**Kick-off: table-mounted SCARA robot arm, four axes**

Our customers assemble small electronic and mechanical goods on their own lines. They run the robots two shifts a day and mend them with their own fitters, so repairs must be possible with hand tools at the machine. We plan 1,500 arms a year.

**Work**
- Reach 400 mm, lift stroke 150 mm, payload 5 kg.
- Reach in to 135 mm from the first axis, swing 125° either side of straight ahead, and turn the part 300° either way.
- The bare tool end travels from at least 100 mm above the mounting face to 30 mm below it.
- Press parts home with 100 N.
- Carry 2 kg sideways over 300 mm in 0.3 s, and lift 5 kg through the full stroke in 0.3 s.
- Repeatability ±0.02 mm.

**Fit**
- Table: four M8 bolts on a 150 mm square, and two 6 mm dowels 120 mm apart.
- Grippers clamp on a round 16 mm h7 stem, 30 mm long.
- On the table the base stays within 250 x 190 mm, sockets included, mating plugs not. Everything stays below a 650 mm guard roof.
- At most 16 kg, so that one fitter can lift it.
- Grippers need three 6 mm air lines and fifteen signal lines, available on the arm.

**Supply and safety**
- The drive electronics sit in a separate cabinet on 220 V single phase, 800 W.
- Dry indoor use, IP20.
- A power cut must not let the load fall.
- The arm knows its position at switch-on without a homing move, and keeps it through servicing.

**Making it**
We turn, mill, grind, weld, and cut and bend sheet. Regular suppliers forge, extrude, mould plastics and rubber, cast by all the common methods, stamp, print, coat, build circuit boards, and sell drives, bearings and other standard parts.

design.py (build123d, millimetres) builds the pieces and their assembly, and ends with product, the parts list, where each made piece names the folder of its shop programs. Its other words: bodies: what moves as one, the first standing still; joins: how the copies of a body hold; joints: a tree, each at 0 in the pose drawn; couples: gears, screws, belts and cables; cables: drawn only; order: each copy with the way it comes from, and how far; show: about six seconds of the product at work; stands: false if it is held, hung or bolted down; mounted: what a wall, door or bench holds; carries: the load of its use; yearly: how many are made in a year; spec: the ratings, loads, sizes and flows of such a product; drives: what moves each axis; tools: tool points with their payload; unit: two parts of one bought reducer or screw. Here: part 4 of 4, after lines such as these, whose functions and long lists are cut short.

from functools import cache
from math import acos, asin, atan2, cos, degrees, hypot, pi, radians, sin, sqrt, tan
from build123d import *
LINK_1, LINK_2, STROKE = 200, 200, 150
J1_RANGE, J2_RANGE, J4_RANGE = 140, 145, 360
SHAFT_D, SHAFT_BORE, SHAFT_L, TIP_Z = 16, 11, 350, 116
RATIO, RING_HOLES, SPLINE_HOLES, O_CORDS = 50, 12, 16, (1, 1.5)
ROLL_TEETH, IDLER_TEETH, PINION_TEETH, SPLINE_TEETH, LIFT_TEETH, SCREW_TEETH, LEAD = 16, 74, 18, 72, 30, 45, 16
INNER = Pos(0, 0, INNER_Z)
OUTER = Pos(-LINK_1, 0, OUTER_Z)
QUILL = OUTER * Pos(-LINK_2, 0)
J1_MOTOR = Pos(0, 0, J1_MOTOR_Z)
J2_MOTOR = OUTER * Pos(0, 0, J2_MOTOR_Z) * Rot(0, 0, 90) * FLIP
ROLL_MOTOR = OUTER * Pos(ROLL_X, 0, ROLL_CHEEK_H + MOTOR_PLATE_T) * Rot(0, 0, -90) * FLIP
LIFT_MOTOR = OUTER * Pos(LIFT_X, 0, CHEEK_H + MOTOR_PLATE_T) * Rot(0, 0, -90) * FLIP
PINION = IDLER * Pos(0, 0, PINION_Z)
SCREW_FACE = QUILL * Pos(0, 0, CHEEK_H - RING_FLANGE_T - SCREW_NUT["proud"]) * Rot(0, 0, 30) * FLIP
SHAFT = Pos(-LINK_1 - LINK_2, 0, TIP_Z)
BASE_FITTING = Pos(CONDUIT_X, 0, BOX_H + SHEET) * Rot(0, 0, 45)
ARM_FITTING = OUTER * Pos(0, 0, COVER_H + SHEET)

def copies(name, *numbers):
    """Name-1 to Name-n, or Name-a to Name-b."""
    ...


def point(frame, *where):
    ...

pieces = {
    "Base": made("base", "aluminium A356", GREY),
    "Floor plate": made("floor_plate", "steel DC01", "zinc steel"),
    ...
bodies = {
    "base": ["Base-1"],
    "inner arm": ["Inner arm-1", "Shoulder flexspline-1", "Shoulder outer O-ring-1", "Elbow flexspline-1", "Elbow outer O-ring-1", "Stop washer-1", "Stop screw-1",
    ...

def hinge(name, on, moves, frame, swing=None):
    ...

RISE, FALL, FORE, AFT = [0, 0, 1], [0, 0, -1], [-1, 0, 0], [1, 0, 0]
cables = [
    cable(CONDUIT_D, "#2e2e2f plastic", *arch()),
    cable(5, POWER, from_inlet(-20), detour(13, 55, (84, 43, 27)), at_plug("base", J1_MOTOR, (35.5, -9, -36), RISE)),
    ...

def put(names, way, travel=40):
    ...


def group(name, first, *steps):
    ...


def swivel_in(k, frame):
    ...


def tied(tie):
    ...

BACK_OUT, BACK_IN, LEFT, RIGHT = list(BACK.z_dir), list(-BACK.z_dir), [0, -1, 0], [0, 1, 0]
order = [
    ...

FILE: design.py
    group("outer arm", "Outer arm-1", put("Stop washer-2", FALL), put("Stop screw-2", FALL), put("Earth lug-2", RISE, 90), put("Toothed washer-1", RISE, 90), put("Earth screw-1", RISE, 90),
          put("@Elbow reducer", FALL), put(copies("Elbow spline screw", SPLINE_HOLES), RISE, 90), put("@elbow flange", RISE, 90), put(copies("Elbow flange screw", 4), RISE, 90),
          put("@elbow motor", RISE, 90), put(copies("Motor screw", 5, 8), RISE, 110), put("Retaining washer-2", FALL), put("Retaining screw with thread lock-2", FALL),
          put("@bracket", AFT, 60), put(copies("Bracket screw with thread lock", 2), RISE, 200), put("Brake board-1", LEFT, 50), put(copies("Board screw", 5, 6), BACK_IN, 100),
          put(["Spline nut bearing-1", "Spline nut-1"], RISE, 110), put(copies("Spline bearing screw", 6), RISE, 90), put("Spline pulley-1", RISE, 70), put(copies("Pulley screw", 6), RISE, 70), put("Stroke buffer-1", FALL),
          # The idler comes down with its belt, which slides over the flangeless spline pulley. The slot washers come captive on their screws
          put("@idler", RISE, 90), put(copies("Housing washer", 2), RISE, 90), put(copies("Housing screw", 2), RISE, 90), put("Tension screw with thread lock-1", RISE, 90),
          put("Idler pulley-1", RISE, 50), put(copies("Idler screw with thread lock", 4), RISE),
          put("@roll motor", RISE, 80), put(copies("Slot washer", 4), RISE, 90), put(copies("Motor plate screw", 4), RISE, 90), put("@lift motor", RISE, 110),
          # Both nuts come on transfer sleeves that keep their balls in; the shaft goes in from below, grooved end first, and pushes these out while the screw nut is turned
          put(copies("Dowel", 2), RISE), put("@screw nut", RISE, 60), put("Shaft-1", FALL, SHAFT_L), put(copies("Nut plate screw", 4), RISE),
          # Each belt is drawn tight before its slots are locked, to about half its peak pull a span: 180 N by the tension screw at the idler, 42 N at the roll motor, 35 N at the lift motor.
          # All these screws stay in reach from above, the idler's through the holes in its pulley
          put(copies("Slot washer", 5, 8), RISE, 110), put(copies("Motor plate screw", 5, 8), RISE, 110),
          put("Nut cover-1", FALL, 90), put(copies("Nut cover screw", 5), FALL), put("Stop collar-1", FALL, 50), put("Stop collar-2", RISE), put(copies("Collar screw", 2), LEFT, 25),
          put("Cover post-1", RISE)),
    put("@outer arm", RISE, 60), put(copies("Elbow output screw", 12), FALL),

    group("cover", "Arm cover-1", put(copies("Insert", 2), RISE, 15), put("Shaft hood-1", RISE)),
    put("@cover", RISE, 280), put("Cover screw-1", RISE),
    group("user panel", "User panel-1", put("Earth stud-2", RISE, 15), put("Conduit fitting-2", RISE), put("Harness anchor-2", FALL, 20), put(copies("Fitting screw", 5, 8), FALL, 70), *swivel_in(2, ARM_FITTING),
          tied("Cable tie-2"), put("Power plug-1", FORE), put("Signal plug-1", FORE), tied("Plug tie-1"),
          put([*copies("Air union", 4, 6), "Servo lamp-1", "Brake release button-1"], RISE), put(copies("Union nut", 4, 6) + copies("Panel nut", 2), FALL, 20), put("User socket-2", FALL, 20), put(copies("Jack post", 5, 6), RISE, 20),
          put("Earth lug-3", FALL, 20), put("Earth nut with thread lock-2", FALL, 20)),
    put("@user panel", RISE, 200), put(copies("Panel screw", 6), BACK_OUT, 20), put(copies("Panel screw", 7, 8) + copies("Panel front screw", 2), RISE, 50),

    group("floor", "Floor plate-1", put(copies("Standoff", 4), FALL, 15), put("Encoder board-1", RISE, 20), put(copies("Board screw", 4), RISE, 20)),
    put("@floor", FALL), put(copies("Floor screw", 5), FALL, 20),
    group("connector plate", "Connector plate-1", put("Earth stud-1", AFT, 15), put(copies("Clinch nut", 4), FORE, 10), put("Conduit fitting-1", RISE),
          put([*copies("Air union", 3), "Robot connector-1"], AFT), put(copies("Union nut", 3), FORE, 20), put(copies("Connector screw", 4), AFT, 25), put(["User socket-1", "Signal socket-1"], FORE, 20), put(copies("Jack post", 4), AFT, 20),
          put(["Cell holder-1", "Earth lug-1"], FORE, 20), put(["Backup cell-1", "Earth nut with thread lock-1"], FORE, 20),
          put("Harness anchor-1", FALL, 20), put(copies("Fitting screw", 4), FALL, 20), *swivel_in(1, BASE_FITTING), tied("Cable tie-1")),
    {"put": ["@connector plate"], "path": [[0, 0, 5], [70, 0, 0]]}, put(copies("Plate screw", 6), AFT, 25), put(copies("Plate screw", 7, 8), RISE, 50),
]

product = {
    "name": "SCARA robot arm, four axes, 400 mm reach",
    "yearly": 1500,
    "pieces": pieces,
    "bodies": bodies,
    "joins": [
        *[[f"Stop buffer-{k}", f"Post screw-{k}", "press"] for k in (1, 2)],
        *[[name, "Floor plate-1", "press"] for name in copies("Standoff", 4)],
        *[[name, "Conduit bracket-1", "press"] for name in copies("Standoff", 5, 6) + copies("Clinch nut", 5, 12)],
        *[[name, "Connector plate-1", "press"] for name in [*copies("Clinch nut", 4), "Earth stud-1"]],
        ["Earth stud-2", "User panel-1", "press"],
        *[[name, "Arm cover-1", "press"] for name in copies("Insert", 2)],  # knurled, and melted in hot
        *[[name, "Outer arm-1", "press"] for name in copies("Dowel", 2)],
        ["Idler bearing inner ring-1", "Idler shaft-1", "press"], ["Idler pinion-1", "Idler shaft-1", "press"], ["Idler bearing outer ring-1", "Idler housing-1", "press"],
        *[[f"Cable tie-{k}", f"Harness anchor-{k}", "tie"] for k in (1, 2)], *[["Plug tie-1", name, "tie"] for name in ("Harness anchor-2", "Power plug-1", "Signal plug-1")],
        *[[f"Stop collar-{k}", "Shaft-1", "clamp"] for k in (1, 2)],
        ["Shaft seal-1", "Shoulder flange-1", "press"], ["Shaft seal-2", "Elbow flange-1", "press"],
        ["Stroke buffer-1", "Spline nut-1", "glue"], ["Stroke buffer-2", "Screw nut-1", "glue"],
        ["Shaft hood-1", "Arm cover-1", "glue"],
        ["Circlip-1", "Idler housing-1", "snap"],
        ["Cell holder-1", "Connector plate-1", "glue"], ["Backup cell-1", "Cell holder-1", "snap"],
    ],
    "joints": [
        hinge("J1", "base", "inner arm", INNER, J1_RANGE),
        hinge("J2", "inner arm", "outer arm", OUTER, J2_RANGE),
        hinge("J4", "outer arm", "spline nut", QUILL, J4_RANGE),
        {"name": "J3", "type": "slide", "on": "spline nut", "moves": "shaft", "at": point(QUILL), "axis": [0, 0, 1], "range": [-STROKE, 0]},
        hinge("shoulder rotor", "base", "shoulder rotor", J1_MOTOR),
        hinge("elbow rotor", "outer arm", "elbow rotor", J2_MOTOR),
        hinge("screw nut", "outer arm", "screw nut", SCREW_FACE),
        hinge("lift rotor", "outer arm", "lift rotor", LIFT_MOTOR),
        hinge("idler", "outer arm", "idler", PINION),
        hinge("roll rotor", "outer arm", "roll rotor", ROLL_MOTOR),
    ],
    "couples": [
        {"follows": "shoulder rotor", "drive": "J1", "ratio": -RATIO, "between": ["Shoulder wave generator-1", "Shoulder flexspline-1"], "unit": True},
        {"follows": "elbow rotor", "drive": "J2", "ratio": RATIO, "between": ["Elbow wave generator-1", "Elbow flexspline-1"], "unit": True},
        # The screw nut also makes each turn of J4, to keep the shaft's height; only its share from J3 is listed
        {"follows": "screw nut", "drive": "J3", "ratio": -360 / LEAD, "between": ["Screw nut-1", "Shaft-1"], "unit": True},
        # The belts' ratios are those of the teeth: 1.5 for the lift, 4 and 4.625 for the roll
        {"follows": "lift rotor", "drive": "screw nut", "between": ["Lift motor pulley-1", "Screw pulley-1"], "belt": "Lift belt-1"},
        {"follows": "idler", "drive": "J4", "between": ["Idler pinion-1", "Spline pulley-1"], "belt": "Spline belt-1"},
        {"follows": "roll rotor", "drive": "idler", "between": ["Roll motor pulley-1", "Idler pulley-1"], "belt": "Roll belt-1"},
    ],
    "drives": [  # motor torque through the gearing, less losses, and no more than the reducers bear
        {"joint": "J1", "by": ["Shoulder motor-1", "Shoulder rotor-1"], "rated": 44, "peak": 73, "speed": 720},
        {"joint": "J2", "by": ["Elbow motor-1", "Elbow rotor-1"], "rated": 26, "peak": 44, "speed": 720},
        {"joint": "J3", "by": ["Lift motor-1", "Lift rotor-1"], "rated": 170, "peak": 450, "speed": 1067, "brake": True, "with": "J4"},
        {"joint": "J4", "by": ["Roll motor-1", "Roll rotor-1"], "rated": 5.4, "peak": 12, "speed": 1946, "brake": True},
    ],
    "tools": [{"on": "Shaft-1", "at": point(SHAFT), "payload_kg": 5}],
    "cables": cables,
    "order": order,
    "show": [
        {"move": {"J1": 70, "J2": 50}, "seconds": 1},
        {"move": {"J3": -105}, "seconds": 0.5},
        {"move": {"J3": 0}, "seconds": 0.5},
        {"move": {"J1": -75, "J2": -95, "J4": 180}, "seconds": 1.6},
        {"move": {"J3": -105}, "seconds": 0.5},
        {"move": {"J4": 90}, "seconds": 0.4},
        {"move": {"J3": 0}, "seconds": 0.5},
        {"move": {"J1": 0, "J2": 0, "J4": 0}, "seconds": 1},
    ],
    "stands": False,
    "mounted": ["Base-1"],
    "carries": [{"on": ["Shaft-1"], "newtons": 50}],
    "spec": {"grams": 14000, "watts": 800, "volts": 220, "ip": 20, "loads": [{"on": "Shaft-1", "newtons": 100, "way": RISE, "at": point(SHAFT)}]},  # the mass is with conduit and harness; the load presses a part home
}
